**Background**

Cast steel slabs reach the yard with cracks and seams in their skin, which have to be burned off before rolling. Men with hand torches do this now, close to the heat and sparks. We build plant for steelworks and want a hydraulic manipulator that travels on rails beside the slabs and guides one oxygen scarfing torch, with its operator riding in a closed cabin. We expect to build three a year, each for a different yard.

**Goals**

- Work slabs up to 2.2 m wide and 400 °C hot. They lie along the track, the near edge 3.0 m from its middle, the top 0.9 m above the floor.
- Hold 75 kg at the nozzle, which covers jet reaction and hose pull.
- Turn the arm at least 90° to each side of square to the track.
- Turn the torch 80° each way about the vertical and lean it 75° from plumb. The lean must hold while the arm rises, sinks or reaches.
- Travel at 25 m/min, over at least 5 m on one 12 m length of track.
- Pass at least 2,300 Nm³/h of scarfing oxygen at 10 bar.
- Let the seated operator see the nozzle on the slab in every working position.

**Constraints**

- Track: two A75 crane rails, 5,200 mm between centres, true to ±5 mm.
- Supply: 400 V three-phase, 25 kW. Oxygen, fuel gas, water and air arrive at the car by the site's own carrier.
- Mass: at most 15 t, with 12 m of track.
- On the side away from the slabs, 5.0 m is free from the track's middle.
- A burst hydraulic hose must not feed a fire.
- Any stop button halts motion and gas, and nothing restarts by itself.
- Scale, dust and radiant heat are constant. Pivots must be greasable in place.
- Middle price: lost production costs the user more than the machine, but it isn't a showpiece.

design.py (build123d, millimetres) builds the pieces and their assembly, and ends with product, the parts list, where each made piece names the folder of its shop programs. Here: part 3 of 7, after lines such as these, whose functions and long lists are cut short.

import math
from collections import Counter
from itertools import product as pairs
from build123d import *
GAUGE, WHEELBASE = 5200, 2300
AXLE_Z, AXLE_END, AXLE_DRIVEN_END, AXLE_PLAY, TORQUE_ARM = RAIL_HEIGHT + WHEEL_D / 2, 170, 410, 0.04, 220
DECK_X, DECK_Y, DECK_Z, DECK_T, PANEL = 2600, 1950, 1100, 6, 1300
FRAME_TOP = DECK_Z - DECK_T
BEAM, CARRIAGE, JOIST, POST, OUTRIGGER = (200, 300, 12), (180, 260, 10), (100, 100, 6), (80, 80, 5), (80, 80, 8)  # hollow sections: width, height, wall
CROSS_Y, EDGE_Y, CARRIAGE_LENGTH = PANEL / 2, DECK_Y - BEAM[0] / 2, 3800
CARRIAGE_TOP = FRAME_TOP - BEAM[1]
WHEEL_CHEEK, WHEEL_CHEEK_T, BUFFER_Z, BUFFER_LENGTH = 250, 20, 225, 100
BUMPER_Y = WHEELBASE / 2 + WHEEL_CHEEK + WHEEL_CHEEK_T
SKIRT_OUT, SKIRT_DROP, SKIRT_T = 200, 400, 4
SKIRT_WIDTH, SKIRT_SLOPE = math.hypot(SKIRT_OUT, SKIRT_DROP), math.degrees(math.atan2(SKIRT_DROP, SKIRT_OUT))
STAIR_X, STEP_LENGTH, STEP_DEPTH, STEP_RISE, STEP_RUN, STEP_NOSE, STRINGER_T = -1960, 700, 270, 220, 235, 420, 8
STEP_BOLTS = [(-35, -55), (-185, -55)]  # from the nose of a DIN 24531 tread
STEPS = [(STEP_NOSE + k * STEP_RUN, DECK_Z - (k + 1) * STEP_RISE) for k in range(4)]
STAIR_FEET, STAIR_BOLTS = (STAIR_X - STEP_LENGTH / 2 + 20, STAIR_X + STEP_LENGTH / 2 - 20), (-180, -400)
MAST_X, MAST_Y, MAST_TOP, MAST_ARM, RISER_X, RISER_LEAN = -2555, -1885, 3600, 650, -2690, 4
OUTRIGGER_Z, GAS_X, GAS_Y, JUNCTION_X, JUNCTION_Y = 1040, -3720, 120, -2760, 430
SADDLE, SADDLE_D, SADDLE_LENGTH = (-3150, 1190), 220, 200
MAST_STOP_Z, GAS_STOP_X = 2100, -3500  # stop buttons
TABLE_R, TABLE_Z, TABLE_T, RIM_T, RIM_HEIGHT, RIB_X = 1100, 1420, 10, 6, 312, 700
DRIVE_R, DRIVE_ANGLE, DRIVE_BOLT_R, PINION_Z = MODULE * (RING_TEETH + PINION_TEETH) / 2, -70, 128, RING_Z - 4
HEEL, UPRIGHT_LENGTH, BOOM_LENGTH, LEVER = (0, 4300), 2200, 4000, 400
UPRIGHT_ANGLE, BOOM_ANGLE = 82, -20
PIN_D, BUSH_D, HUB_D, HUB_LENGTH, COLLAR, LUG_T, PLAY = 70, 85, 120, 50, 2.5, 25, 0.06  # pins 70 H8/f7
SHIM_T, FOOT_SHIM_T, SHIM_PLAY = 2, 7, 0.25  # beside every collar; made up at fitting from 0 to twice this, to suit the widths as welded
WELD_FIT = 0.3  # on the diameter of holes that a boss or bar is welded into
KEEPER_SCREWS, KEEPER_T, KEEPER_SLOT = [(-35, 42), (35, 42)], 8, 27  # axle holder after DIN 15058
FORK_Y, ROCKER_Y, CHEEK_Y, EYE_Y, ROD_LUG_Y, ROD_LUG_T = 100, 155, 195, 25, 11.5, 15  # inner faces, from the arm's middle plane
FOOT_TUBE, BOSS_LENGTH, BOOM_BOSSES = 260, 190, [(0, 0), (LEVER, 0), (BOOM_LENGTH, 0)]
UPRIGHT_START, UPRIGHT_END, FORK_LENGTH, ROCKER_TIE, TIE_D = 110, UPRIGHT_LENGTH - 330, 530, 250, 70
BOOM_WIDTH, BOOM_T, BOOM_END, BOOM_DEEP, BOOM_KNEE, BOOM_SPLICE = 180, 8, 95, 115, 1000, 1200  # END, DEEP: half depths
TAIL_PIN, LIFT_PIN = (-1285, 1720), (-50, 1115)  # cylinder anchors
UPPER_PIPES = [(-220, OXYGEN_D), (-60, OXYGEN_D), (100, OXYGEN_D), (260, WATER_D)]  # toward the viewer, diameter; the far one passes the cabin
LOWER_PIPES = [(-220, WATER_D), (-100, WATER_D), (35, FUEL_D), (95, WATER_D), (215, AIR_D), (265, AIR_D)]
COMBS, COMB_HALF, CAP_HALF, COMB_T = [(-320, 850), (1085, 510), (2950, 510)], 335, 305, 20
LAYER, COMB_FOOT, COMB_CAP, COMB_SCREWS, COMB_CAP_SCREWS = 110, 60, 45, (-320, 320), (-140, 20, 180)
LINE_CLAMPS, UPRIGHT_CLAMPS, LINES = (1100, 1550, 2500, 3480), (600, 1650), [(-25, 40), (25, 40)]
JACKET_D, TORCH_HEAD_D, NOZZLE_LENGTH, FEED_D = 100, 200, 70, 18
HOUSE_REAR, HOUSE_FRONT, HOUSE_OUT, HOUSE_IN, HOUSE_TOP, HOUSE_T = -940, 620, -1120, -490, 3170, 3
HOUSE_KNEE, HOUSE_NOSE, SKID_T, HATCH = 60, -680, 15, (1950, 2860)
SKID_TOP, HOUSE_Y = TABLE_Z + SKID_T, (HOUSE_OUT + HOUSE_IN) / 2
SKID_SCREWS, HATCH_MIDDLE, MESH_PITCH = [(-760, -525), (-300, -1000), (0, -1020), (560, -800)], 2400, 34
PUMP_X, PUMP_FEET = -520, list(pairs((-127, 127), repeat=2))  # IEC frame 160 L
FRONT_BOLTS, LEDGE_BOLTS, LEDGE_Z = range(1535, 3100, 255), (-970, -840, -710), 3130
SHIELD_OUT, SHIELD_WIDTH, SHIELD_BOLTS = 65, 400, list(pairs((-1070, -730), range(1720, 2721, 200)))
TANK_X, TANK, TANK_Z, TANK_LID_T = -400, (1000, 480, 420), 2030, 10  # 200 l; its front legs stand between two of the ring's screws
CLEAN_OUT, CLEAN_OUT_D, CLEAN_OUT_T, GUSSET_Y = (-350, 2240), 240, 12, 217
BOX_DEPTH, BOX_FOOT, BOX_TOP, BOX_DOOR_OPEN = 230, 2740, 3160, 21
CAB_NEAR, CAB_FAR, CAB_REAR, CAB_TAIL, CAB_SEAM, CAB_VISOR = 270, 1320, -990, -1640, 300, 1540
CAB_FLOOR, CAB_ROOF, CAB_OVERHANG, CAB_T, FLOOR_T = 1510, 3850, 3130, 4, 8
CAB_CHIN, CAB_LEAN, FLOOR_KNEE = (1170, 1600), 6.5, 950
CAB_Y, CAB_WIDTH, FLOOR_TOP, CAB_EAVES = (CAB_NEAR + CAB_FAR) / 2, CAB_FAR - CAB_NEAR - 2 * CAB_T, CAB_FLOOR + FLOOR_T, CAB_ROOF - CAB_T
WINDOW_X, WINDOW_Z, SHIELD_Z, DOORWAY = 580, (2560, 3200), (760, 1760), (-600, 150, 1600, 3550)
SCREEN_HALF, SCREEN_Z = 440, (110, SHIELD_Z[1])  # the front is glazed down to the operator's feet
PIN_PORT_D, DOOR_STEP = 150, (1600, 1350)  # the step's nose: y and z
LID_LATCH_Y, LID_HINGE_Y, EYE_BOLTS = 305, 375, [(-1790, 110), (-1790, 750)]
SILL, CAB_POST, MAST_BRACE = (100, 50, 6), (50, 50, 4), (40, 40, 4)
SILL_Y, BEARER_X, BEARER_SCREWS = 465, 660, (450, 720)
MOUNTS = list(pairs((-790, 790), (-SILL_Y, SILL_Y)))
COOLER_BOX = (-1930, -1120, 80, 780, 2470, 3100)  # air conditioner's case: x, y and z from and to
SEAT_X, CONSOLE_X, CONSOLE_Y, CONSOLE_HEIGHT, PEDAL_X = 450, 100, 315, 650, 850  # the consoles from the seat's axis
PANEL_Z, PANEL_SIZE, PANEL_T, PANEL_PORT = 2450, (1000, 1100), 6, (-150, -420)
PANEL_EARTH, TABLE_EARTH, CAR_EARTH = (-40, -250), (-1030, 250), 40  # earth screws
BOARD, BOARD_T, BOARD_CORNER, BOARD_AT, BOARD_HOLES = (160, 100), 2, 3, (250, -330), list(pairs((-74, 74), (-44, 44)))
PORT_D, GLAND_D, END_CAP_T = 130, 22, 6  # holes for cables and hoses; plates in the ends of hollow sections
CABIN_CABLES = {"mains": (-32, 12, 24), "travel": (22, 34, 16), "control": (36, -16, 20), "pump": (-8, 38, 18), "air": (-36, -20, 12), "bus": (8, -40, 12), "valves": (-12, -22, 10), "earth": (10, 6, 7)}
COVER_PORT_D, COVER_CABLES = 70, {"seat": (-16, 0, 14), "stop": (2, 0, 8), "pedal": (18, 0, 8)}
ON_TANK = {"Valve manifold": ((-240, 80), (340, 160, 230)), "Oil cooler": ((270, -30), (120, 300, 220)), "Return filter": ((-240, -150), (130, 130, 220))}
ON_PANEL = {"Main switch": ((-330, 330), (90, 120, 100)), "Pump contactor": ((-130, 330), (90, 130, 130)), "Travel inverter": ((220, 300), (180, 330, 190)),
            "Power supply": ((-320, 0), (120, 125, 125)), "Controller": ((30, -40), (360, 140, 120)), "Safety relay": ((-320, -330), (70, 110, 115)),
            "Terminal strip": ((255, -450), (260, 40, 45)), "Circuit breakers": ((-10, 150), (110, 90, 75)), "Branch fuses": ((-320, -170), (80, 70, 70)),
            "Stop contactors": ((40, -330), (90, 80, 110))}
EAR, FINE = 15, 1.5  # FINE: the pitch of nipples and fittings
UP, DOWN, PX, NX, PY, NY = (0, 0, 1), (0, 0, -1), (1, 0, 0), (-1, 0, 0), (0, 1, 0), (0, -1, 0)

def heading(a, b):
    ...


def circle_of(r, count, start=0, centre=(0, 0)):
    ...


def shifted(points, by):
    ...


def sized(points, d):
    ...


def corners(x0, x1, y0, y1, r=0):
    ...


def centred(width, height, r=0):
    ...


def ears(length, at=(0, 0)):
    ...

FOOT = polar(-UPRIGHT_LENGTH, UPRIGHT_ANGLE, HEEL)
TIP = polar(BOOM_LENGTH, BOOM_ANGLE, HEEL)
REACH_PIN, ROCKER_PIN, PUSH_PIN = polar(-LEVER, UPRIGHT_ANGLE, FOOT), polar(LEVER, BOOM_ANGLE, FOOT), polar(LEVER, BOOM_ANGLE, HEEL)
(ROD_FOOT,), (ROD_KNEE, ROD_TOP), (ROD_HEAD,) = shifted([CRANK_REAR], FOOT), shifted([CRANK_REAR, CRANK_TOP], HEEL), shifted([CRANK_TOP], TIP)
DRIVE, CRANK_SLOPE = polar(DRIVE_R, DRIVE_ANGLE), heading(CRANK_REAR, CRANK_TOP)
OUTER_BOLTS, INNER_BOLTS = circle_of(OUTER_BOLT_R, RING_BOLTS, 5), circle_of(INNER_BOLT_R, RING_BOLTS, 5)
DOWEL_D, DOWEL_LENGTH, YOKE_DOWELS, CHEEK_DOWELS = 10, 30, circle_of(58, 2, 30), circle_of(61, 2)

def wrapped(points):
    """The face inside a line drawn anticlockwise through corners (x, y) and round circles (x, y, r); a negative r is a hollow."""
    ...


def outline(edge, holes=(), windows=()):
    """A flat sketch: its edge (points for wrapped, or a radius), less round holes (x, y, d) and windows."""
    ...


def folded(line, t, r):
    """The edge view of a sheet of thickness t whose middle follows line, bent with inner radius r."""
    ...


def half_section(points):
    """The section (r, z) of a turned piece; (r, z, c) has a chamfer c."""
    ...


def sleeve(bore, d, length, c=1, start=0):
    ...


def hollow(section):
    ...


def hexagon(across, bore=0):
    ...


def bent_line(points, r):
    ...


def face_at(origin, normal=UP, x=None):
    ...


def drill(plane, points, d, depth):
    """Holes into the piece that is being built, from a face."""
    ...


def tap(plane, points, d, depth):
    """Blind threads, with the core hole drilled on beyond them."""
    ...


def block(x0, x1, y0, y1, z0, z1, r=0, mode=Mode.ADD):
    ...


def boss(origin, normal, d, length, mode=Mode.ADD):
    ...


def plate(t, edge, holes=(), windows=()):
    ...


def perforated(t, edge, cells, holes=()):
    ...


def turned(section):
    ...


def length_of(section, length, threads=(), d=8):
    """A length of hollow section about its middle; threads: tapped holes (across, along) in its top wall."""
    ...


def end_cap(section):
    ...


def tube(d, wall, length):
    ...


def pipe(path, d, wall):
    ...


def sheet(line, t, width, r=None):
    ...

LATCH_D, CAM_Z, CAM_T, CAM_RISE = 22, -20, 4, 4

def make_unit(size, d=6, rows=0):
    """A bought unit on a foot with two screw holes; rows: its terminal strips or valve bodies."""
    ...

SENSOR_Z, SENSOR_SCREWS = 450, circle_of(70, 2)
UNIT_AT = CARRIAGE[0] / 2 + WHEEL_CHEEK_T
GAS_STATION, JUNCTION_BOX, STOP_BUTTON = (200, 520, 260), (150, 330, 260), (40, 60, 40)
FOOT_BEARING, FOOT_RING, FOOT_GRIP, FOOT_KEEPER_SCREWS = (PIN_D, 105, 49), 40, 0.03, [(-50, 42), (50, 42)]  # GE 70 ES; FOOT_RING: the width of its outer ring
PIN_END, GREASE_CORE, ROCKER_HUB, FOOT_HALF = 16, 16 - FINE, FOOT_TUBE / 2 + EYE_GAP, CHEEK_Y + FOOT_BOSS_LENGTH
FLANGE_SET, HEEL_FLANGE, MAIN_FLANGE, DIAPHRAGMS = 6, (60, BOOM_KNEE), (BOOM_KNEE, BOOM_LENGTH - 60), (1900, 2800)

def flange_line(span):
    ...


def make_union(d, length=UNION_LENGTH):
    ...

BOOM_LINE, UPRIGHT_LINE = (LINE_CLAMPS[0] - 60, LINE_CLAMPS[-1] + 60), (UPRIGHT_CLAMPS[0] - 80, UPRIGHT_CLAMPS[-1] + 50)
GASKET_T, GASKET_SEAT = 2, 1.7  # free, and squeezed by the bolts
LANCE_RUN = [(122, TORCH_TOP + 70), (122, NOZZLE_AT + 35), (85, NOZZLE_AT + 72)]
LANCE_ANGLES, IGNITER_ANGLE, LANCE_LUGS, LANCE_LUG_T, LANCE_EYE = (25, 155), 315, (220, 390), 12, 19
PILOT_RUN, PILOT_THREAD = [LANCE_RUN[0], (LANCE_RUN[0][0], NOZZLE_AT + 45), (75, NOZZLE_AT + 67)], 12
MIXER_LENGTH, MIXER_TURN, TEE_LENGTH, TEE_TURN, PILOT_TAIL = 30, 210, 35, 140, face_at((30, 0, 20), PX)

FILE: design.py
def make_pilot_mixer():
    with BuildPart() as part:
        extrude(Pos(0, 0, -PILOT_THREAD) * hexagon(27), PILOT_THREAD + MIXER_LENGTH)
        boss(PILOT_TAIL.origin, NX, 12, 20)
        drill(face_at((0, 0, 0)), [(0, 0)], FEED_D, PILOT_THREAD)
        drill(face_at((0, 15, 8), PY), [(0, 0)], 8, 30)
    return part.part


def make_fuel_tee():
    with BuildPart() as part:
        add(make_union(FEED_D, TEE_LENGTH))
        boss(PILOT_TAIL.origin, NX, 12, 20)
        drill(PILOT_TAIL, [(0, 0)], 4, 30)
    return part.part


def make_lance_lug():
    """With its set screws slackened, a lance turns aside and lets the nozzle's nut come off."""
    reach = LANCE_RUN[0][0]
    with BuildPart() as part:
        extrude(outline([(30, -16), (reach + LANCE_EYE - 8, -LANCE_EYE + 8, 8), (reach + LANCE_EYE - 8, LANCE_EYE - 8, 8), (30, 16)], [(0, 0, JACKET_D), (reach, 0, FEED_D + 0.4)]), LANCE_LUG_T)
        drill(face_at((reach + LANCE_EYE, 0, LANCE_LUG_T / 2), PX), [(0, 0)], 6, LANCE_EYE)
    return part.part


# Hydraulic housing

HOUSE_HEIGHT = HOUSE_TOP - SKID_TOP
HOSE_PORT, ARM_PORT, BOX_PORT = (-700, 1790), (-710, 2560), (-620, 2830)  # along the wall, height
REMOTE_IO, REMOTE_IO_AT = (260, 120, 110), (-880, 2960)


def house_plan(inset=0):
    slant = math.atan2(HOUSE_IN - HOUSE_NOSE, HOUSE_FRONT - HOUSE_KNEE)
    return [(HOUSE_REAR + inset, HOUSE_OUT + inset), (HOUSE_FRONT - inset, HOUSE_OUT + inset), (HOUSE_FRONT - inset, HOUSE_NOSE - inset * math.tan((math.pi / 2 - slant) / 2)),
            (HOUSE_KNEE - inset * math.tan(slant / 2), HOUSE_IN - inset), (HOUSE_REAR + inset, HOUSE_IN - inset)]


# The inner race's screws are retightened with a long bit: through the skid, an arch in the inner wall, and plugged holes in the cabin's floor
BIT_HOLE_D, SILL_HOLE_D = 40, 25
UNDER_SKID = [(x, y) for x, y in INNER_BOLTS if y < HOUSE_IN + BIT_HOLE_D / 2 and x < 200]
UNDER_CABIN = [(x, y) for x, y in INNER_BOLTS if y > CAB_NEAR]


def make_skid():
    return plate(SKID_T, house_plan(), [(*DRIVE, 310), *sized(SKID_SCREWS, 11), *sized(shifted(PUMP_FEET, (PUMP_X, HOUSE_Y)), 12), *sized(UNDER_SKID, BIT_HOLE_D)])


POST_T, APRON_SCREWS = 20, (SKID_TOP + 60, HATCH[0] - 60)
HOUSE_POST_X = (HOUSE_REAR + HOUSE_T + 20, HOUSE_FRONT - HOUSE_T - 20)
POST_BOLTS = list(pairs((HOUSE_OUT + HOUSE_T + POST_T / 2,), FRONT_BOLTS))
WALL_BOLTS, REAR_BOLTS = [*POST_BOLTS, *pairs(LEDGE_BOLTS, (LEDGE_Z,))], [(y, z) for y, z in POST_BOLTS if z < BOX_FOOT]
# With its two screws out, the hatch still hangs on four pegs in the posts, and is lifted off by its handles
PEG_Z, PEG_DEPTH, HOOK_T, HOOK_IN = (2120, 2720), 15, 6, 24
BOW_SPAN, BOW_AT = 100, [(HOUSE_POST_X[0] + 30, HATCH_MIDDLE), (HOUSE_POST_X[1] - 30, HATCH_MIDDLE)]
BOW_FEET = [(0, -BOW_SPAN / 2), (0, BOW_SPAN / 2)]


def make_house_post():
    with BuildPart() as part:
        extrude(outline(corners(-20, 20, SKID_TOP, HOUSE_TOP - 30), sized(pairs((0,), (*APRON_SCREWS, HATCH_MIDDLE)), 8)), POST_T)
        tap(face_at((20, 0, POST_T / 2), PX), [(z, 0) for z in FRONT_BOLTS], 8, 20)
        drill(face_at((-20, 0, POST_T / 2), NX), [(z, 0) for z in PEG_Z], DOWEL_D, PEG_DEPTH)
    return part.part


def make_house_apron():
    return plate(HOUSE_T, corners(HOUSE_REAR, HOUSE_FRONT, SKID_TOP, HATCH[0]), sized(pairs(HOUSE_POST_X, APRON_SCREWS), 9))


def make_house_hatch():
    feet = [foot for at in BOW_AT for foot in shifted(BOW_FEET, at)]
    return plate(HOUSE_T, corners(HOUSE_REAR, HOUSE_FRONT, HATCH[0] + 2, HATCH[1] - 4, 4), sized(pairs(HOUSE_POST_X, (HATCH_MIDDLE,)), 10) + sized(feet, 6.6))


def make_hatch_hook():
    """From the hatch's inner face, about the height of its peg. It lets the hatch come clear of the fascia before it is lifted."""
    r = DOWEL_D / 2
    return plate(HOOK_T, [(0, r), (22, r), (22, -6), (27, -12), (34, -12), (34, 22), (0, 50)])


def make_hatch_handle():
    half = BOW_SPAN / 2
    path = Plane.YZ * bent_line([(-half, 0), (-half, 38), (half, 38), (half, 0)], 16)
    with BuildPart() as part:
        sweep(Plane(path @ 0, z_dir=path % 0) * outline(6), path)
        drill(face_at((0, 0, 0), DOWN), BOW_FEET, 6, 12)
    return part.part


def make_house_fascia():
    return plate(HOUSE_T, corners(HOUSE_REAR, HOUSE_FRONT, HATCH[1], HOUSE_TOP))


def make_house_rear_wall():
    return plate(HOUSE_T, corners(HOUSE_OUT + HOUSE_T, HOUSE_IN - HOUSE_T, SKID_TOP, HOUSE_TOP), [*sized([HOSE_PORT, BOX_PORT], PORT_D), *sized(ears(REMOTE_IO[0], REMOTE_IO_AT), 6.6), *sized(REAR_BOLTS, 9)])


def make_house_inner_wall():
    inlets = [corners(x - 120, x + 120, z - 5, z + 5) for x in (-720, -440, -160) for z in range(1550, 1900, 30)]  # cooling air for the motor
    (start, *edge), (x, _) = corners(HOUSE_REAR, HOUSE_KNEE - 0.5, SKID_TOP, HOUSE_TOP), UNDER_SKID[0]
    arch = [(x - 45, SKID_TOP), (x - 30, SKID_TOP + 70, -15), (x + 30, SKID_TOP + 70, -15), (x + 45, SKID_TOP)]
    return perforated(HOUSE_T, [start, *arch, *edge], inlets, [(*ARM_PORT, PORT_D)])


def make_house_front_wall():
    _, (x, _), nose, knee, _ = house_plan(HOUSE_T / 2)
    with BuildPart() as part:
        extrude(folded([(x, HOUSE_OUT + HOUSE_T), nose, (knee[0] + 0.3, knee[1] - 0.1)], HOUSE_T, 2 * HOUSE_T), HOUSE_HEIGHT)
        drill(face_at((HOUSE_FRONT, 0, -SKID_TOP), PX), WALL_BOLTS + SHIELD_BOLTS, 9, HOUSE_T)
    return part.part


def make_mesh_ledge():
    return plate(15, corners(HOUSE_OUT + 30, HOUSE_NOSE - 10, LEDGE_Z - 20, HOUSE_TOP), sized(pairs(LEDGE_BOLTS, (LEDGE_Z,)), 8))


def make_heat_shield():
    with BuildPart() as part:
        extrude(folded([(1, 1500), (SHIELD_OUT + HOUSE_T / 2, 1500), (SHIELD_OUT + HOUSE_T / 2, 2820), (2.5, 2885)], HOUSE_T, 2 * HOUSE_T), SHIELD_WIDTH)
        drill(face_at((SHIELD_OUT + HOUSE_T, 0, 0), PX), [(z, HOUSE_NOSE - 20 - y) for y, z in SHIELD_BOLTS], 9, HOUSE_T)
    return part.part


def make_shield_post():
    return tube(16, 3.5, SHIELD_OUT)


def make_house_baffle():
    return plate(HOUSE_T, [(HOUSE_REAR + HOUSE_T, HOUSE_OUT + HOUSE_T), (140, HOUSE_OUT + HOUSE_T), (140, HOUSE_IN - 35), (HOUSE_KNEE - 10, HOUSE_IN - HOUSE_T), (HOUSE_REAR + HOUSE_T, HOUSE_IN - HOUSE_T)])


def make_house_mesh():
    edge, half = house_plan(), MESH_PITCH / 2 - 3
    slant = (HOUSE_IN - HOUSE_NOSE) / (HOUSE_FRONT - HOUSE_KNEE)
    cells = [corners(x - half, x + half, y - half, y + half) for x in range(HOUSE_REAR + 32, HOUSE_FRONT - 20, MESH_PITCH) for y in range(HOUSE_OUT + 26, HOUSE_IN - 20, MESH_PITCH)
             if y + 28 < HOUSE_IN - slant * (x - HOUSE_KNEE)]
    return perforated(3, edge, cells)


BOX_OUT, BOX_IN, BOX_FACE = HOUSE_OUT + 8, HOUSE_IN - 10, HOUSE_REAR - BOX_DEPTH
GLAND_X, BOX_GLANDS = HOUSE_REAR - 80, range(-770, -1000, -45)


def make_box_hood():
    return sheet([(BOX_IN - 1.5, BOX_FOOT), (BOX_IN - 1.5, BOX_TOP - 1.5), (BOX_OUT + 1.5, BOX_TOP - 1.5), (BOX_OUT + 1.5, BOX_FOOT)], HOUSE_T, BOX_DEPTH)


def make_box_floor():
    return plate(HOUSE_T, corners(BOX_FACE, HOUSE_REAR, BOX_OUT + HOUSE_T, BOX_IN - HOUSE_T), sized(pairs((GLAND_X,), BOX_GLANDS), GLAND_D))


def make_box_frame():
    return plate(CAB_T, corners(BOX_OUT, BOX_IN, BOX_FOOT, BOX_TOP, 9), windows=[corners(*BOX_OPENING, 10)])


BOX_OPENING, BOX_DOOR, BOX_LATCH = (BOX_OUT + 50, BOX_IN - 25, BOX_FOOT + 25, BOX_TOP - 25), (575, 410), (526, 205)


def make_box_door():
    return plate(CAB_T, corners(0, BOX_DOOR[0], 0, BOX_DOOR[1], 4), [(*BOX_LATCH, LATCH_D + 0.5)])


# Hydraulic power unit

TANK_TOP = TANK_Z + TANK[2] + TANK_LID_T
BREATHER_AT, SUCTION_X, SUCTION_D, SUCTION_LENGTH, DRAIN_X = (-430, -150), -40, 48.3, 60, -170
CLEAN_OUT_BOLTS, VALVE_LENGTH = circle_of(CLEAN_OUT_D / 2 + 20, 8), 90

def make_tank_shell():
    half = TANK[1] / 2
    with BuildPart() as part:
        extrude(folded([(-half, TANK[2]), (-half, 0), (half, 0), (half, TANK[2])], HOUSE_T, 2 * HOUSE_T), TANK[0])
        for x, d in ((SUCTION_X, SUCTION_D), (DRAIN_X, FEED_D)):
            drill(face_at((0, HOUSE_T, x - TANK_X + TANK[0] / 2), PY), [(0, 0)], d + WELD_FIT, 2 * HOUSE_T)
        drill(face_at((-half - HOUSE_T, CLEAN_OUT[1] - TANK_Z, CLEAN_OUT[0] - TANK_X + TANK[0] / 2), NX), [(0, 0)], CLEAN_OUT_D, 2 * HOUSE_T)
    return part.part


def make_suction_stub():
    return tube(SUCTION_D, 3, SUCTION_LENGTH)


def make_drain_stub():
    return tube(FEED_D, 2, SUCTION_LENGTH)


def make_tank_end():
    half = TANK[1] / 2 + 12
    edge = [(-half, SKID_TOP), (-half + 70, SKID_TOP), (-half + 70, TANK_Z - 110), (half - 70, TANK_Z - 110), (half - 70, SKID_TOP), (half, SKID_TOP), (half, TANK_Z + TANK[2]), (-half, TANK_Z + TANK[2])]
    return plate(6, edge)


def make_tank_gusset():
    """Braces a leg along the tank."""
    return plate(6, [(0, SKID_TOP), (190, SKID_TOP), (190, SKID_TOP + 20), (20, TANK_Z - 20), (0, TANK_Z - 20)])


def make_hand_hole_flange():
    return plate(CLEAN_OUT_T, CLEAN_OUT_D / 2 + 40, [(0, 0, CLEAN_OUT_D), *sized(CLEAN_OUT_BOLTS, 8)])


def make_hand_hole_gasket():
    return plate(GASKET_T, CLEAN_OUT_D / 2 + 40, [(0, 0, CLEAN_OUT_D), *sized(CLEAN_OUT_BOLTS, 9)])


def make_hand_hole_cover():
    return plate(6, CLEAN_OUT_D / 2 + 40, sized(CLEAN_OUT_BOLTS, 9))


def make_ball_valve(d):
    """On the end of a tube, with its lever along the flow."""
    with BuildPart() as part:
        add(make_union(d, VALVE_LENGTH))
        revolve(sleeve(d, d + 26, 45, 6, 15), Axis.Z)
        boss((0, -d / 2, 37), NY, 14, 35)
        block(-10, 10, -d / 2 - 39, -d / 2 - 35, 25, 25 + 2 * d + 40)
    return part.part


def make_tank_lid():
    threads = [hole for at, size in ON_TANK.values() for hole in sized(ears(size[0], at), 8)]
    return plate(TANK_LID_T, centred(TANK[0] + 30, TANK[1] + 30, 5), threads + [(*BREATHER_AT, 20), (*ON_TANK["Return filter"][0], 80)])


def make_pump_set():
    axis = 160
    with BuildPart() as part:
        extrude(outline(centred(310, 320, 10), sized(PUMP_FEET, 13.5)), 22)
        block(-100, 100, -80, 80, 18, 110)
        revolve(Pos(0, 0, axis + 12) * Rot(0, 90, 0) * half_section([(0, -330), (140, -330, 25), (140, -200), (112, -200), (112, 230), (160, 230), (160, 250), (100, 300), (100, 350), (0, 350)]), Axis((0, 0, axis + 12), PX))
        block(350, 560, -85, 85, 90, 260, 12)
        block(-80, 80, -75, 75, 270, 345, 8)
    return part.part


def make_return_filter():
    length, width, height = ON_TANK["Return filter"][1]
    with BuildPart() as part:
        add(make_unit((length, width, 70), 8))
        revolve(half_section([(0, 70), (55, 70), (55, height, 10), (0, height)]), Axis.Z)
    return part.part


# Cabin

def front_x(z, inset=0):
    return CAB_CHIN[0] + (z - CAB_CHIN[1]) * math.tan(math.radians(CAB_LEAN)) - inset


def side_window(grow=0):
    low, high = WINDOW_Z[0] - grow, WINDOW_Z[1] + grow
    return [(WINDOW_X - grow, low), (front_x(low, 75 - grow), low), (front_x(high, 75 - grow), high), (WINDOW_X - grow, high)]


FRONT_HEIGHT = (CAB_EAVES - CAB_CHIN[1]) / math.cos(math.radians(CAB_LEAN)) - 1
CABLE_PORT = (CAB_Y + PANEL_PORT[0], PANEL_Z + PANEL_PORT[1])


def make_cabin_front_side():
    edge = [(CAB_SEAM, CAB_FLOOR), (FLOOR_KNEE, CAB_FLOOR), CAB_CHIN, (front_x(CAB_EAVES), CAB_EAVES), (CAB_SEAM, CAB_EAVES)]
    return plate(CAB_T, edge, windows=[side_window(), corners(710, 900, CAB_FLOOR + 12, CAB_FLOOR + 95, 6)])


def make_mount_pocket():
    """Closes the pocket in which the cabin's front mount is reached."""
    return sheet([(700, 0), (700, 125), (910, 125), (910, 0)], HOUSE_T, 110)


def make_pocket_roof():
    return plate(HOUSE_T, corners(695, 915, 0, 130))


PIN_PORTS, PIN_PORT_SCREWS = [FOOT, ROCKER_PIN], circle_of(PIN_PORT_D / 2 + 12, 4, 45)


def make_cabin_rear_side():
    """Through its ports the foot pin and the rocker pin are greased from the far end, and drawn."""
    screws = [screw for port in PIN_PORTS for screw in shifted(PIN_PORT_SCREWS, port)]
    return plate(CAB_T, corners(CAB_REAR, CAB_SEAM, CAB_FLOOR, CAB_EAVES), sized(PIN_PORTS, PIN_PORT_D) + sized(screws, 6))


def make_port_cover():
    return plate(3, PIN_PORT_D / 2 + 24, sized(PIN_PORT_SCREWS, 6.6))


def make_cabin_door_side():
    return plate(CAB_T, corners(CAB_REAR, CAB_SEAM, CAB_FLOOR, CAB_EAVES), windows=[corners(*DOORWAY, 40)])


DOOR_LAP, HANDLE, DOOR_WINDOW = 20, (740, 900), (170, 600, 1200, 1750)
STILE, STILE_X, STILE_LENGTH, DOOR_PULL = (30, 30, 2), (90, 660), 1860, (370, 1080)
DOOR_SIZE = (DOORWAY[1] - DOORWAY[0] + 2 * DOOR_LAP, DOORWAY[3] - DOORWAY[2] + 2 * DOOR_LAP)


def make_cabin_door():
    return plate(CAB_T, corners(0, DOOR_SIZE[0], 0, DOOR_SIZE[1], 20), [(*HANDLE, LATCH_D + 0.5)], [corners(*DOOR_WINDOW, 30)])


def make_door_stile():
    return length_of(STILE, STILE_LENGTH)


def make_stile_cap():
    return end_cap(STILE)


def make_door_pane():
    x0, x1, y0, y1 = DOOR_WINDOW
    return plate(8, corners(x0 - 20, x1 + 20, y0 - 20, y1 + 20))


GRAB_FOOT_T, GRAB_D, GRAB_AT = 6, 20, (-720, 2250)
GRAB_RUN = [(-200, GRAB_FOOT_T), (-200, 85), (200, 85), (200, GRAB_FOOT_T)]


def make_grab_handle():
    return pipe(bent_line(GRAB_RUN, 40), GRAB_D, 2)


def make_handle_foot():
    return plate(GRAB_FOOT_T, centred(60, 60, 8))


def make_step_bracket():  # under and against the far sill
    (nose, top), sill = DOOR_STEP, CAB_Y + SILL_Y + SILL[0] / 2
    edge = [(sill - 90, TABLE_Z), (nose - STEP_DEPTH, top - 80), (nose, top - 80), (nose, top), (nose - 170, top), (sill + 20, TABLE_Z + 40), (sill, TABLE_Z + 40), (sill, TABLE_Z)]
    return plate(STRINGER_T, edge, sized(shifted(STEP_BOLTS, DOOR_STEP), 13.5))


def make_overhang_side():
    return plate(CAB_T, corners(CAB_TAIL, CAB_REAR, CAB_OVERHANG, CAB_EAVES))


DUCT_D, SUPPLY_DUCT, RETURN_DUCT = 160, (-1400, 560), (600, 2880)  # cooled air rises into the overhang, enters by the rear wall's slots and returns behind the panel


def make_overhang_back():
    x, z = CAB_TAIL + CAB_T / 2, CAB_OVERHANG + CAB_T / 2
    with BuildPart() as part:
        extrude(folded([(x, CAB_EAVES), (x, z), (CAB_REAR, z)], CAB_T, 2 * CAB_T), CAB_WIDTH)
        drill(face_at((SUPPLY_DUCT[0], CAB_OVERHANG + CAB_T, CAB_FAR - CAB_T - SUPPLY_DUCT[1]), PY), [(0, 0)], DUCT_D + WELD_FIT, CAB_T)
    return part.part


def make_cabin_rear_wall():
    vents = [corners(y - 150, y + 150, z - 12, z + 12, 6) for y in (CAB_Y - 200, CAB_Y + 200) for z in range(3350, 3651, 60)]
    return plate(CAB_T, corners(CAB_NEAR + CAB_T, CAB_FAR - CAB_T, FLOOR_TOP, CAB_EAVES), [(*CABLE_PORT, PORT_D), (*RETURN_DUCT, DUCT_D + WELD_FIT)], vents)


def make_cabin_front_wall():
    return plate(CAB_T, corners(-CAB_WIDTH / 2, CAB_WIDTH / 2, 6, FRONT_HEIGHT), windows=[corners(-SCREEN_HALF, SCREEN_HALF, *SCREEN_Z, 30)])


def make_cabin_roof():
    return plate(CAB_T, corners(CAB_REAR, CAB_VISOR, CAB_NEAR, CAB_FAR))


def make_overhang_roof():
    return plate(CAB_T, corners(CAB_TAIL, CAB_REAR - 2, CAB_NEAR, CAB_FAR))


# The overhang's roof is a lid. Its hinges and latches are drawn shut, as one solid each

def make_lid_hinge():
    with BuildPart() as part:
        block(-35, 35, -30, 30, 0, 3, 4)
        boss((0, -30, 7), PY, 12, 60)
    return part.part


def make_lid_latch():
    with BuildPart() as part:
        block(-16, 0, -15, 15, -100, -20, 3)
        block(-8, -2, -6, 6, -20, 4)
        block(-8, 55, -6, 6, 0, 4)
    return part.part


SEAT_FEET, PEDAL = list(pairs((-150, 150), repeat=2)), (110, 220, 70)


def make_cabin_floor():
    middle = CAB_FLOOR + FLOOR_T / 2
    with BuildPart() as part:
        extrude(folded([(CAB_REAR, middle), (FLOOR_KNEE, middle), (CAB_CHIN[0] - 2, CAB_CHIN[1] + 2)], FLOOR_T, 2 * FLOOR_T), CAB_WIDTH)
        top = face_at((0, FLOOR_TOP, CAB_WIDTH / 2), PY)
        drill(top, MOUNTS, 13.5, FLOOR_T)
        drill(top, shifted(UNDER_CABIN, (0, -CAB_Y)), BIT_HOLE_D, FLOOR_T)
        drill(top, shifted(SEAT_FEET, (SEAT_X, 0)) + ears(PEDAL[0], (PEDAL_X, 0)), 8, FLOOR_T)
    return part.part


def make_floor_plug():
    r = BIT_HOLE_D / 2
    return turned(half_section([(0, 0), (r - 4, 0), (r - 4, -FLOOR_T - 3), (r + 1, -FLOOR_T - 3, 1), (r + 1, -FLOOR_T), (r, -FLOOR_T), (r, 0), (r + 5, 0), (r + 5, 2, 1), (0, 2)]))


def make_cabin_post():
    return length_of(CAB_POST, CAB_EAVES - FLOOR_TOP)


def make_roof_bow():
    return length_of(CAB_POST, CAB_WIDTH - 2 * CAB_POST[0])


def make_roof_lining():
    return plate(20, corners(CAB_REAR + 70, CAB_SEAM - 40, CAB_NEAR + 10, CAB_FAR - 10))


def make_front_lining():
    return plate(20, corners(CAB_SEAM + 40, 1390, CAB_NEAR + 10, CAB_FAR - 10))


def make_side_pane():
    return plate(8, side_window(20))


# The shield's pane stands on two ledges in front of its frame, in rubber that lets it grow. Two screwed strips hold it, so it comes out for cleaning or changing
PANE_LAP, SHIELD_PANE_T, EDGING_T, EDGING_SEAT, EDGING_LAP = 25, 8, 2.4, 2, 20  # the rubber free, and squeezed
PANE_HALF, PANE_HEIGHT = SCREEN_HALF + PANE_LAP, SHIELD_Z[1] - SHIELD_Z[0] + 2 * PANE_LAP
PANE_BAR_T, STRIP_SCREWS = SHIELD_PANE_T + 2 * EDGING_SEAT, list(pairs((16,), range(-480, 481, 240)))


def front_glass(t, low, high):
    return plate(t, corners(-PANE_HALF, PANE_HALF, low - PANE_LAP, high + PANE_LAP))


def make_front_pane():
    return front_glass(12, *SCREEN_Z)


def make_shield_pane():
    return front_glass(SHIELD_PANE_T, *SHIELD_Z)


def make_pane_edging():
    """This, the bar and the strip are drawn about the middle of the pane's edge."""
    half = PANE_HEIGHT / 2
    with BuildPart() as part:
        block(-EDGING_LAP, EDGING_SEAT, -half - EDGING_SEAT, half + EDGING_SEAT, -SHIELD_PANE_T / 2 - EDGING_T, SHIELD_PANE_T / 2 + EDGING_T)
        block(-EDGING_LAP, 0, -half, half, -SHIELD_PANE_T / 2, SHIELD_PANE_T / 2, mode=Mode.SUBTRACT)
    return part.part


def make_pane_bar():
    """It reaches round both of the pane's corners."""
    end = PANE_HEIGHT / 2 + EDGING_SEAT
    ledge = [(EDGING_SEAT, -end), (-EDGING_LAP, -end), (-EDGING_LAP, -end - 30), (40, -end - 30)]
    return plate(PANE_BAR_T, [*ledge, *((x, -y) for x, y in reversed(ledge))], sized(STRIP_SCREWS, 6))


def make_pane_strip():
    end = PANE_HEIGHT / 2 + EDGING_SEAT
    return plate(CAB_T, corners(-EDGING_LAP, 40, -end, end, 4), sized(STRIP_SCREWS, 6.6))


SHIELD_GAP, SHIELD_ARMS = 100, list(pairs((-490, 490), (SHIELD_Z[0] - 57, SHIELD_Z[1] + 60)))


def make_shield_frame():
    """Open below, so that no bar crosses the view of the work."""
    return plate(CAB_T, corners(-CAB_WIDTH / 2, CAB_WIDTH / 2, SHIELD_Z[0] - 90, SHIELD_Z[1] + 90, 10), windows=[corners(-SCREEN_HALF, SCREEN_HALF, 0, SHIELD_Z[1], 30)])


def make_shield_arm():
    return plate(12, corners(0, SHIELD_GAP, -30, 30))


SILL_LENGTH, SILL_X = 1990, 5


def make_cabin_sill():
    """Its holes let the bit through to two of the ring's screws; in the far sill they are vents"""
    with BuildPart() as part:
        extrude(hollow(SILL), SILL_LENGTH / 2, both=True)
        drill(Plane((0, SILL[1] / 2, 0), PX, PY), [(y - CAB_Y + SILL_Y, SILL_X - x) for x, y in (UNDER_CABIN[0], UNDER_CABIN[-1])], SILL_HOLE_D, SILL[1])
    return part.part


def make_sill_cap():
    return end_cap(SILL)


def make_cabin_bearer():
    with BuildPart() as part:
        extrude(hollow(SILL), SILL_Y - SILL[0] / 2, both=True)
        for d, depth in ((11, SILL[1]), (20, SILL[2])):
            drill(Plane((0, SILL[1] / 2, 0), PX, PY), [(0, CAB_Y - y) for y in BEARER_SCREWS], d, depth)
    return part.part


PAD_T = 15
MOUNT_HEIGHT = CAB_FLOOR - TABLE_Z - SILL[1] - PAD_T


def make_mount_pad():
    return plate(PAD_T, centred(90, 76), [(0, 0, 12)])


def make_cabin_mount():
    return turned(half_section([(0, -14), (6, -14), (6, 0), (37.5, 0), (37.5, 4), (33, MOUNT_HEIGHT / 2), (37.5, MOUNT_HEIGHT - 4), (37.5, MOUNT_HEIGHT), (6, MOUNT_HEIGHT), (6, MOUNT_HEIGHT - 14), (0, MOUNT_HEIGHT - 14)]))


# Air conditioner

AIR_UNIT, AIR_FEET = (700, 600, 560), list(pairs((-280, 280), (-200, 200)))
AIR_AT, FLASHING_X = ((COOLER_BOX[0] + COOLER_BOX[1]) / 2, (COOLER_BOX[2] + COOLER_BOX[3]) / 2), (-1640, -1290)
AIR_TOP, AIR_FRONT = COOLER_BOX[4] + CAB_T + AIR_UNIT[2], AIR_AT[0] + AIR_UNIT[0] / 2
GRILLE_SCREWS = list(pairs((COOLER_BOX[0] + 25, COOLER_BOX[1] - 17), (COOLER_BOX[4] + 17, COOLER_BOX[5] - 17)))


def make_air_case():
    x0, x1, y0, y1, z0, z1 = COOLER_BOX
    with BuildPart() as part:
        extrude(folded([(x1, z1 - 2), (x0 + 2, z1 - 2), (x0 + 2, z0)], CAB_T, 2 * CAB_T), y1 - y0)
        top = face_at((0, z1, y1), PY)
        drill(top, [SUPPLY_DUCT], DUCT_D + 4, CAB_T)
        drill(top, EYE_BOLTS, 13.5, CAB_T)
    return part.part


def make_air_floor():
    x0, x1, y0, y1, _, _ = COOLER_BOX
    return plate(CAB_T, corners(x0 + CAB_T, x1, y0, y1), sized(shifted(AIR_FEET, AIR_AT), 9))


def make_air_grille():
    x0, x1, _, _, z0, z1 = COOLER_BOX
    cells = [corners(x - 11, x + 11, z - 11, z + 11) for x in range(x0 + 41, x1 - 30, 33) for z in range(z0 + 43, z1 - 30, 34)]
    return perforated(2, corners(x0, x1, z0, z1, 8), cells, sized(GRILLE_SCREWS, 6.6))


def make_grille_lug():
    return plate(8, centred(26, 26), [(0, 0, 6)])


def make_supply_duct():
    return tube(DUCT_D, 2, CAB_OVERHANG + 10 - AIR_TOP)


def make_return_duct():
    return tube(DUCT_D, 2, CAB_REAR + 10 - AIR_FRONT)


def make_air_conditioner():
    length, width, height = AIR_UNIT
    with BuildPart() as part:
        block(-length / 2, length / 2, -width / 2, width / 2, 0, height, 20)
        boss((0, -width / 2, height / 2), NY, 420, 25)
        drill(face_at((0, 0, 0), DOWN), AIR_FEET, 8, 20)
    return part.part


def make_air_bracket():
    z = COOLER_BOX[4]
    return plate(8, [(COOLER_BOX[0] + 100, z), (COOLER_BOX[0] + 100, z - 250), (CAB_REAR, z - 420), (CAB_REAR, CAB_OVERHANG), (COOLER_BOX[1], CAB_OVERHANG), (COOLER_BOX[1], z)])


AIR_RAIL, AIR_RAIL_AT = (260, 30, 8), (-1630, 2275)


def make_air_rail():
    length, width, t = AIR_RAIL
    return plate(t, centred(length, width), windows=[[(x - 8, 0, 5), (x + 8, 0, 5)] for x in range(-100, 101, 50)])


TRAILING = [(-40, CABIN_CABLES["mains"][2]), (0, CABIN_CABLES["travel"][2]), (38, CABIN_CABLES["control"][2])]  # across, diameter


def make_cable_clamp():
    with BuildPart() as part:
        extrude(outline(corners(-70, 70, 0, 60), [(x, 35, d) for x, d in TRAILING]), 15, both=True)
    return part.part


def make_air_flashing():
    top = COOLER_BOX[5]
    return sheet([(CAB_NEAR, top + 90), (CAB_NEAR - 120, top + 90), (CAB_NEAR - 120, top)], 2, FLASHING_X[1] - FLASHING_X[0])


def make_air_stay():
    x, z = COOLER_BOX[0] + 20, COOLER_BOX[5]
    return plate(6, [(x, z), (x + 45, z), (CAB_TAIL + 40, z + 200, 14)])


# Controls

JOYSTICK, SCREEN, START_BUTTONS = (70, 70, 40), (STOP_BUTTON[0], 130, 200), (76, 40, 40)
JOYSTICK_AT, CONSOLE_STOP, START_AT, CONSOLE_SIZE = (90, 0), (-90, 0), (-8, 0), (320, 140)
CONSOLE_SCREWS = [p for y in (-CONSOLE_Y, CONSOLE_Y) for p in shifted(ears(JOYSTICK[0], JOYSTICK_AT) + ears(SCREEN[0], CONSOLE_STOP), (CONSOLE_X, y))]
CONSOLE_SCREWS += [(CONSOLE_X + START_AT[0], y - CONSOLE_Y) for y, _ in ears(START_BUTTONS[0])]


def make_seat_base():
    with BuildPart() as part:
        extrude(outline(centred(360, 360, 20), sized(SEAT_FEET, 9)), 8)
        revolve(half_section([(0, 8), (110, 8), (110, 300), (60, 300), (60, 320), (80, 320), (80, 340), (0, 340)]), Axis.Z)
    return part.part


def make_seat():
    """It turns with both consoles to face the door."""
    (length, width), reach = CONSOLE_SIZE, CONSOLE_Y + CONSOLE_SIZE[1] / 2
    with BuildPart() as part:
        revolve(half_section([(60.1, 300.1), (110, 300.1), (110, 380), (0, 380), (0, 340.1), (80.1, 340.1), (80.1, 319.9), (60.1, 319.9)]), Axis.Z)
        block(-230, 250, -240, 240, 380, 490, 70)
        extrude(Plane.XZ * outline([(-200, 500, 55), (-300, 1080, 40)]), 225, both=True)
        block(-20, 100, -reach, reach, 380, 410)
        for y in (-CONSOLE_Y, CONSOLE_Y):
            block(-20, 100, y - 30, y + 30, 410, CONSOLE_HEIGHT - 100)
            block(CONSOLE_X - length / 2, CONSOLE_X + length / 2, y - width / 2, y + width / 2, CONSOLE_HEIGHT - 100, CONSOLE_HEIGHT, 20)
        drill(face_at((0, 0, CONSOLE_HEIGHT)), CONSOLE_SCREWS, 4, 10)
    return part.part


def make_joystick():
    with BuildPart() as part:
        add(make_unit(JOYSTICK, 4))
        revolve(half_section([(0, 40), (28, 40), (9, 90), (9, 110), (20, 125), (22, 200, 10), (0, 200)]), Axis.Z)
    return part.part


def make_stop_button():
    with BuildPart() as part:
        add(make_unit(STOP_BUTTON, 4))
        revolve(half_section([(0, 40), (11, 40), (11, 55), (20, 55), (20, 68, 5), (0, 68)]), Axis.Z)
    return part.part


def make_start_buttons():
    """Reset, pump start and pump stop."""
    with BuildPart() as part:
        add(make_unit(START_BUTTONS, 4))
        for x in (-24, 0, 24):
            boss((x, 0, START_BUTTONS[2]), UP, 18, 8)
    return part.part


COVER_SCREWS, COVER_DEPTH, COVER_WIDTH = list(pairs((-400, 400), (-532, 532))), 230, 920
SWITCH_AT, SWITCH_SIZE = ON_PANEL["Main switch"]
COVER_OPENING, PANEL_DOOR_T, PANEL_SEAL_T = (-405, 345, -470, 470), 3, 7  # the cover stays on with its gland; a door in it gives on breakers, fuses and starter
COVER_FACE, PANEL_LATCH = PANEL_T + COVER_DEPTH + 1, (COVER_OPENING[1] - 30, 0)


def make_main_switch():
    """Its shaft and knob reach out through the panel's door."""
    with BuildPart() as part:
        add(make_unit(SWITCH_SIZE, 6, 1))
        revolve(half_section([(0, SWITCH_SIZE[2]), (6, SWITCH_SIZE[2]), (6, COVER_DEPTH - 10), (24, COVER_DEPTH - 10), (24, COVER_DEPTH + 10, 2), (0, COVER_DEPTH + 10)]), Axis.Z)
        block(-6, 6, -22, 22, COVER_DEPTH + 10, COVER_DEPTH + 30, 4)
    return part.part


def make_mounting_panel():
    threads = [hole for at, size in ON_PANEL.values() for hole in sized(ears(size[0], at), 6)]
    return plate(PANEL_T, centred(*PANEL_SIZE, 5), threads + sized([*COVER_SCREWS, PANEL_EARTH], 6) + sized(shifted(BOARD_HOLES, BOARD_AT), 3) + [(*PANEL_PORT, PORT_D)])


def cover_window():
    return face_at((COVER_DEPTH + 1, 0, COVER_WIDTH / 2), PX, DOWN) * wrapped(corners(*COVER_OPENING, 10))


def make_panel_cover():
    top, width = PANEL_SIZE[1] / 2, COVER_WIDTH
    with BuildPart() as part:
        extrude(folded([(1, -top), (1, 45 - top), (COVER_DEPTH, 45 - top), (COVER_DEPTH, top - 45), (1, top - 45), (1, top)], 2, 3), width)
        drill(face_at((2, 0, width / 2), PX, DOWN), COVER_SCREWS, 6.6, 2)
        drill(face_at((COVER_DEPTH / 2, 44 - top, width / 2), NY), [(0, 0)], COVER_PORT_D, 2)
        extrude(cover_window(), 2, dir=NX, mode=Mode.SUBTRACT)
    return part.part


def make_panel_door():
    x0, x1, y0, y1 = COVER_OPENING
    return plate(PANEL_DOOR_T, corners(x0 - DOOR_LAP, x1 + DOOR_LAP, y0 - DOOR_LAP, y1 + DOOR_LAP, 10), [(*SWITCH_AT, 54), (*PANEL_LATCH, LATCH_D + 0.5)])


def make_cover_end():
    top = PANEL_SIZE[1] / 2 - 44
    vents = [corners(50, COVER_DEPTH - 50, y - 3, y + 3) for k in range(6) for y in (top - 50 - 20 * k, 50 + 20 * k - top)]
    return plate(2, [(1, -top), (COVER_DEPTH - 3, 4 - top, 4), (COVER_DEPTH - 3, top - 4, 4), (1, top)], windows=vents)


def make_driver_board():
    return plate(BOARD_T, centred(*BOARD, BOARD_CORNER), sized(BOARD_HOLES, 3.2))


def make_board_spacer():
    return plate(8, 3, [(0, 0, 3.2)])


# Placing copies

def on(origin, normal=UP, x=None):
    return face_at(origin, normal, x).location


def arm_frame(at=(0, 0), angle=0):
    return Pos(at[0], 0, at[1]) * Rot(90, 0, 0) * Rot(0, 0, angle)


def side_at(y):
    """For a piece drawn as seen from the near side, whose far face lies at y."""
    return Pos(0, y, 0) * arm_frame()


def end_at(x):
    return on((x, 0, 0), PX)


def pair(frame, inner, t):
    return [frame * Pos(0, 0, inner), frame * Pos(0, 0, -inner - t)]


FLIP, HALF_TURN = Rot(180, 0, 0), Rot(0, 0, 180)


def both(frames, offset):
    """Facing outward on either side of each frame."""
    return [frame * turn * Pos(0, 0, offset) for frame in frames for turn in (Pos(), FLIP)]


def spots(frames, points=((0, 0),), z=0):
    return [frame * Pos(x, y, z) for frame, (x, y) in pairs(frames, points)]


def halves(frame, opening):
    return [frame * Pos(sum(opening[:2]) / 2, sum(opening[2:]) / 2) * turn for turn in (Pos(), HALF_TURN)]


def twice(*places):
    return [turn * place for place in places for turn in (Pos(), HALF_TURN)]


# One piece with several uses: the parts list has it once, and the order of assembly names each use
SHARED = {
    "Screw M4x12": "Console screw, Button screw", "Screw M6x8": "Cover screw, Latch screw, Port screw", "Screw M6x12": "Panel screw, Handle screw, Strip screw",
    "Screw M6x16": "Amplifier screw, Gear cover screw", "Screw M8x16": "Supply screw, Tank screw, Seat screw", "Screw M8x20": "Lid screw, Valve screw, Air screw",
    "Screw M12x35": "Torch screw, Pump screw", "Screw M12x45": "Yoke screw, Cheek screw", "Screw M16x40": "Bearing screw, End screw, Drive screw",
    "Race screw": "Inner race screw, Outer race screw", "Button screw M8x16": "Deck screw, Apron screw, Hatch screw", "Bolt M8x16": "Wall bolt, Hand hole bolt",
    "Bolt M10x25": "Keeper bolt, Vessel bolt", "Bolt M12x25": "Tread bolt, Sweep bolt", "Bolt M12x30": "Stair bolt, Strap bolt",
    "Nut M12": "Tread nut, Eye nut", "Dowel": "Dowel, Hatch peg", "Axle key": "Wheel key, Motor key",
    "Grease nipple": "Grease nipple, Race nipple", "Pin shim": "Heel shim, Pin shim, Eye shim", "Torch tube": "Gas tube, Water inlet",
}
PIECE_FOR = {use: name for name, uses in SHARED.items() for use in uses.split(", ")}
COPIES, COUNTS = {}, Counter()


def copies(use, body, piece, places):
    """Copies of a piece at these places, noted with the body (or one body each) that carries them."""
    name, known = PIECE_FOR.get(use, use), COPIES.setdefault(use, [])
    for k, place in enumerate(places):
        COUNTS[name] += 1
        known.append((f"{name}-{COUNTS[name]}", body if isinstance(body, str) else body[k * len(body) // len(places)], place, place * piece))
    return [copy[3] for copy in known[-len(places):]]


def caps(frames, length):
    """In both ends of hollow sections that lie about these frames."""
    return both(frames, length / 2 - END_CAP_T)


WHEELS = twice(*(on((GAUGE / 2, y, AXLE_Z), NX, NY) for y in (WHEELBASE / 2, -WHEELBASE / 2)))
WHEEL_BODIES, DRIVEN = [f"wheel {k}" for k in range(1, 5)], WHEELS[:2]
INNER_UNITS, OUTER_UNITS = ([wheel * turn * Pos(0, 0, UNIT_AT) for wheel in WHEELS] for turn in (Pos(), FLIP))
AXLE_ENDS = [place for k, wheel in enumerate(WHEELS) for place in (wheel * Pos(0, 0, AXLE_DRIVEN_END if k < 2 else AXLE_END), wheel * FLIP * Pos(0, 0, AXLE_END))]
BUMPERS = twice(*(on((x, BUMPER_Y - WHEEL_CHEEK_T, BUFFER_Z), PY, NX) for x in (-GAUGE / 2, GAUGE / 2)))
SENSOR = on((-GAUGE / 2, -CARRIAGE_LENGTH / 2, SENSOR_Z), NY)
BEAM_Z, JOIST_Z, JOIST_X = FRAME_TOP - BEAM[1] / 2, FRAME_TOP - JOIST[1] / 2, (PANEL / 2, PANEL, 1.5 * PANEL, DECK_X - JOIST[0] / 2)
CARRIAGES = twice(on((GAUGE / 2, 0, CARRIAGE_TOP - CARRIAGE[1] / 2), PY, NX))
CROSS_BEAMS, EDGE_BEAMS = (twice(on((0, y, BEAM_Z), PX)) for y in (CROSS_Y, EDGE_Y))
MAST_ARM_AT = on((MAST_X + (POST[0] - MAST_ARM) / 2, MAST_Y, MAST_TOP + POST[1] / 2), PX)
OUTRIGGERS = [on((-DECK_X, y, OUTRIGGER_Z), NX, UP) for y in (GAS_Y, JUNCTION_Y)]
SADDLE_AT = arm_frame(SADDLE) * Pos(0, 0, OUTRIGGER[1] / 2 - GAS_Y)
OUTRIGGER_ENDS = [on((x - size[0] / 2 - 2 * EAR + END_CAP_T, y, OUTRIGGER_Z), NX) for x, y, size in ((GAS_X, GAS_Y, GAS_STATION), (JUNCTION_X, JUNCTION_Y, JUNCTION_BOX))]
FRONT_SKIRT, SIDE_SKIRT = (Rot(0, 0, turn) * Pos(0, -out, FRAME_TOP) * Rot(SKIRT_SLOPE, 0, 0) for turn, out in ((0, DECK_Y), (90, DECK_X)))
DECK_HANDS = [Pos(0, 0, FRAME_TOP), Pos(0, 0, DECK_Z) * Rot(0, 180, 0)]
OTHER_HAND = Pos(0, 0, SKIRT_T) * Rot(0, 180, 0)
STRINGERS = [on((x, -DECK_Y, 0), NX, NY) for x in (STAIR_X - STEP_LENGTH / 2, STAIR_X + STEP_LENGTH / 2 + STRINGER_T)]
STEP_X = sum(DOORWAY[:2]) / 2
STEP_FIXINGS = [place for step in STEPS for place in both(spots([on((STAIR_X, -DECK_Y, 0), NX, NY)], shifted(STEP_BOLTS, step)), STEP_LENGTH / 2)]
STEP_FIXINGS += both(spots([end_at(STEP_X)], shifted(STEP_BOLTS, DOOR_STEP)), STEP_LENGTH / 2)
ON_STEPS = ["car"] * len(STEPS) + ["turret"]
STAIR_FIXINGS = spots([FRONT_SKIRT], list(pairs(STAIR_FEET, STAIR_BOLTS)))
GAS_AT, JUNCTION_AT = Pos(GAS_X, GAS_Y, OUTRIGGER_Z + OUTRIGGER[1] / 2), Pos(JUNCTION_X, JUNCTION_Y, OUTRIGGER_Z + OUTRIGGER[1] / 2)
PINION_AT = Pos(*DRIVE, PINION_Z)
OUTSIDE_STOPS = [on((MAST_X, MAST_Y + POST[1] / 2, MAST_STOP_Z), PY, UP), on((GAS_STOP_X, GAS_Y + OUTRIGGER[1] / 2, OUTRIGGER_Z), PY)]
CAR_CLAMPS, TABLE_CLAMP = [on((x, CROSS_Y, CARRIAGE_TOP), PX, NY) for x in (-250, -2000)], Pos(-100, CHEEK_Y + LUG_T, 1220)

SIDE, FOOT_AT, HEEL_AT, TIP_AT = arm_frame(), arm_frame(FOOT), arm_frame(HEEL), arm_frame(TIP)
UPRIGHT_AT, ROCKER_AT, BOOM_AT, PUSH_AT = arm_frame(FOOT, UPRIGHT_ANGLE), arm_frame(FOOT, BOOM_ANGLE), arm_frame(HEEL, BOOM_ANGLE), arm_frame(ROCKER_PIN, UPRIGHT_ANGLE)
UPRIGHT_TUBE_AT = UPRIGHT_AT * on(((UPRIGHT_START + UPRIGHT_END) / 2, 0, 0), PX)
PUSH_TOP = PUSH_AT * Pos(UPRIGHT_LENGTH, 0) * HALF_TURN
# The faces that the bushes' collars lie on
FOOT_FACES, ROCKER_FACES = both([FOOT_AT], FOOT_TUBE / 2), both([FOOT_AT], ROCKER_HUB + HUB_LENGTH)
FORK_FACES, PUSH_FACES = both([HEEL_AT], FORK_Y + HUB_LENGTH), both([PUSH_AT, PUSH_TOP], FORK_Y + HUB_LENGTH)
BOOM_FACES, SHIM_AT = both(spots([BOOM_AT], BOOM_BOSSES), BOSS_LENGTH / 2), COLLAR + SHIM_PLAY

FOOT_BOSSES = both([FOOT_AT], CHEEK_Y)
CYLINDERS = {"reach": (TAIL_PIN, REACH_PIN), "lift": (LIFT_PIN, ROCKER_PIN)}
# Each pin's frame, with z toward its keeper, and how far out its lugs end
PINS = {"foot": (FOOT_AT, FOOT_HALF), "tail": (arm_frame(TAIL_PIN) * FLIP, EYE_Y + LUG_T), "well": (arm_frame(LIFT_PIN) * FLIP, EYE_Y + LUG_T),
        "reach": (UPRIGHT_AT * Pos(-LEVER, 0) * FLIP, FORK_Y + LUG_T), "rocker": (ROCKER_AT * Pos(LEVER, 0) * FLIP, ROCKER_Y + LUG_T),
        "heel": (HEEL_AT * FLIP, ROCKER_Y + LUG_T), "tip": (TIP_AT * FLIP, FORK_Y + LUG_T)}
PIN_BODIES = ["turret", "turret", "turret", "upright", "rocker", "crank", "head"]
KEEPERS = [frame * Pos(0, 0, half) for frame, half in PINS.values()]
KEEPER_BOLTS = [keeper * Pos(x, -y, KEEPER_T) for name, keeper in zip(PINS, KEEPERS) for x, y in (FOOT_KEEPER_SCREWS if name == "foot" else KEEPER_SCREWS)]
ROD_EYES = [PINS[name][0] for name in ("reach", "rocker")]
ROD_ENDS = [arm_frame(at, angle) * end for at, angle, length in ((ROD_FOOT, UPRIGHT_ANGLE, UPRIGHT_LENGTH), (ROD_TOP, BOOM_ANGLE, BOOM_LENGTH)) for end in (on((0, 0, 0), PX), on((length, 0, 0), NX, NY))]
RODS, ROD_JOINTS, ROD_BOLT_BODIES = ["rear rod", "top rod"], [arm_frame(at) for at in (ROD_FOOT, ROD_KNEE, ROD_TOP, ROD_HEAD)], ["turret", "crank", "crank", "head"]


def flanges(span):
    start, end = flange_line(span)
    return [BOOM_AT * turn * Pos(*start) * Rot(0, 0, heading(start, end)) * Rot(-90, 0, 0) for turn in (Pos(), FLIP)]


def pipes(layer, d):
    return [BOOM_AT * Pos(0, 0, z) for z, size in layer if size == d]


def liners(d):
    return [comb * Pos(x, y) for comb in COMB_AT for y, layer in ((0, LOWER_PIPES), (LAYER, UPPER_PIPES)) for x, size in layer if size == d]


def pipe_ends(places, run):
    return [place * end for place in places for end in (on((*run[0], 0), tuple(Vector(run[0]) - Vector(run[1])), UP), on((*run[-1], 0), PX))]


BOOM_BACK = flanges(MAIN_FLANGE)[0] * Pos(-MAIN_FLANGE[0], 0, BOOM_T)
COMB_AT = [BOOM_AT * on((x + COMB_T / 2, y, 0), NX, UP) for x, y in COMBS]
UPRIGHT_LINES, BOOM_LINES = spots([UPRIGHT_AT * on((UPRIGHT_LINE[0], 0, FORK_Y), PX)], LINES), spots([BOOM_BACK * on((BOOM_LINE[0], 0, 0), PX)], LINES)
LINE_ENDS = [line * end for lines, (start, stop) in ((UPRIGHT_LINES, UPRIGHT_LINE), (BOOM_LINES, BOOM_LINE)) for end in (FLIP, Pos(0, 0, stop - start)) for line in lines]
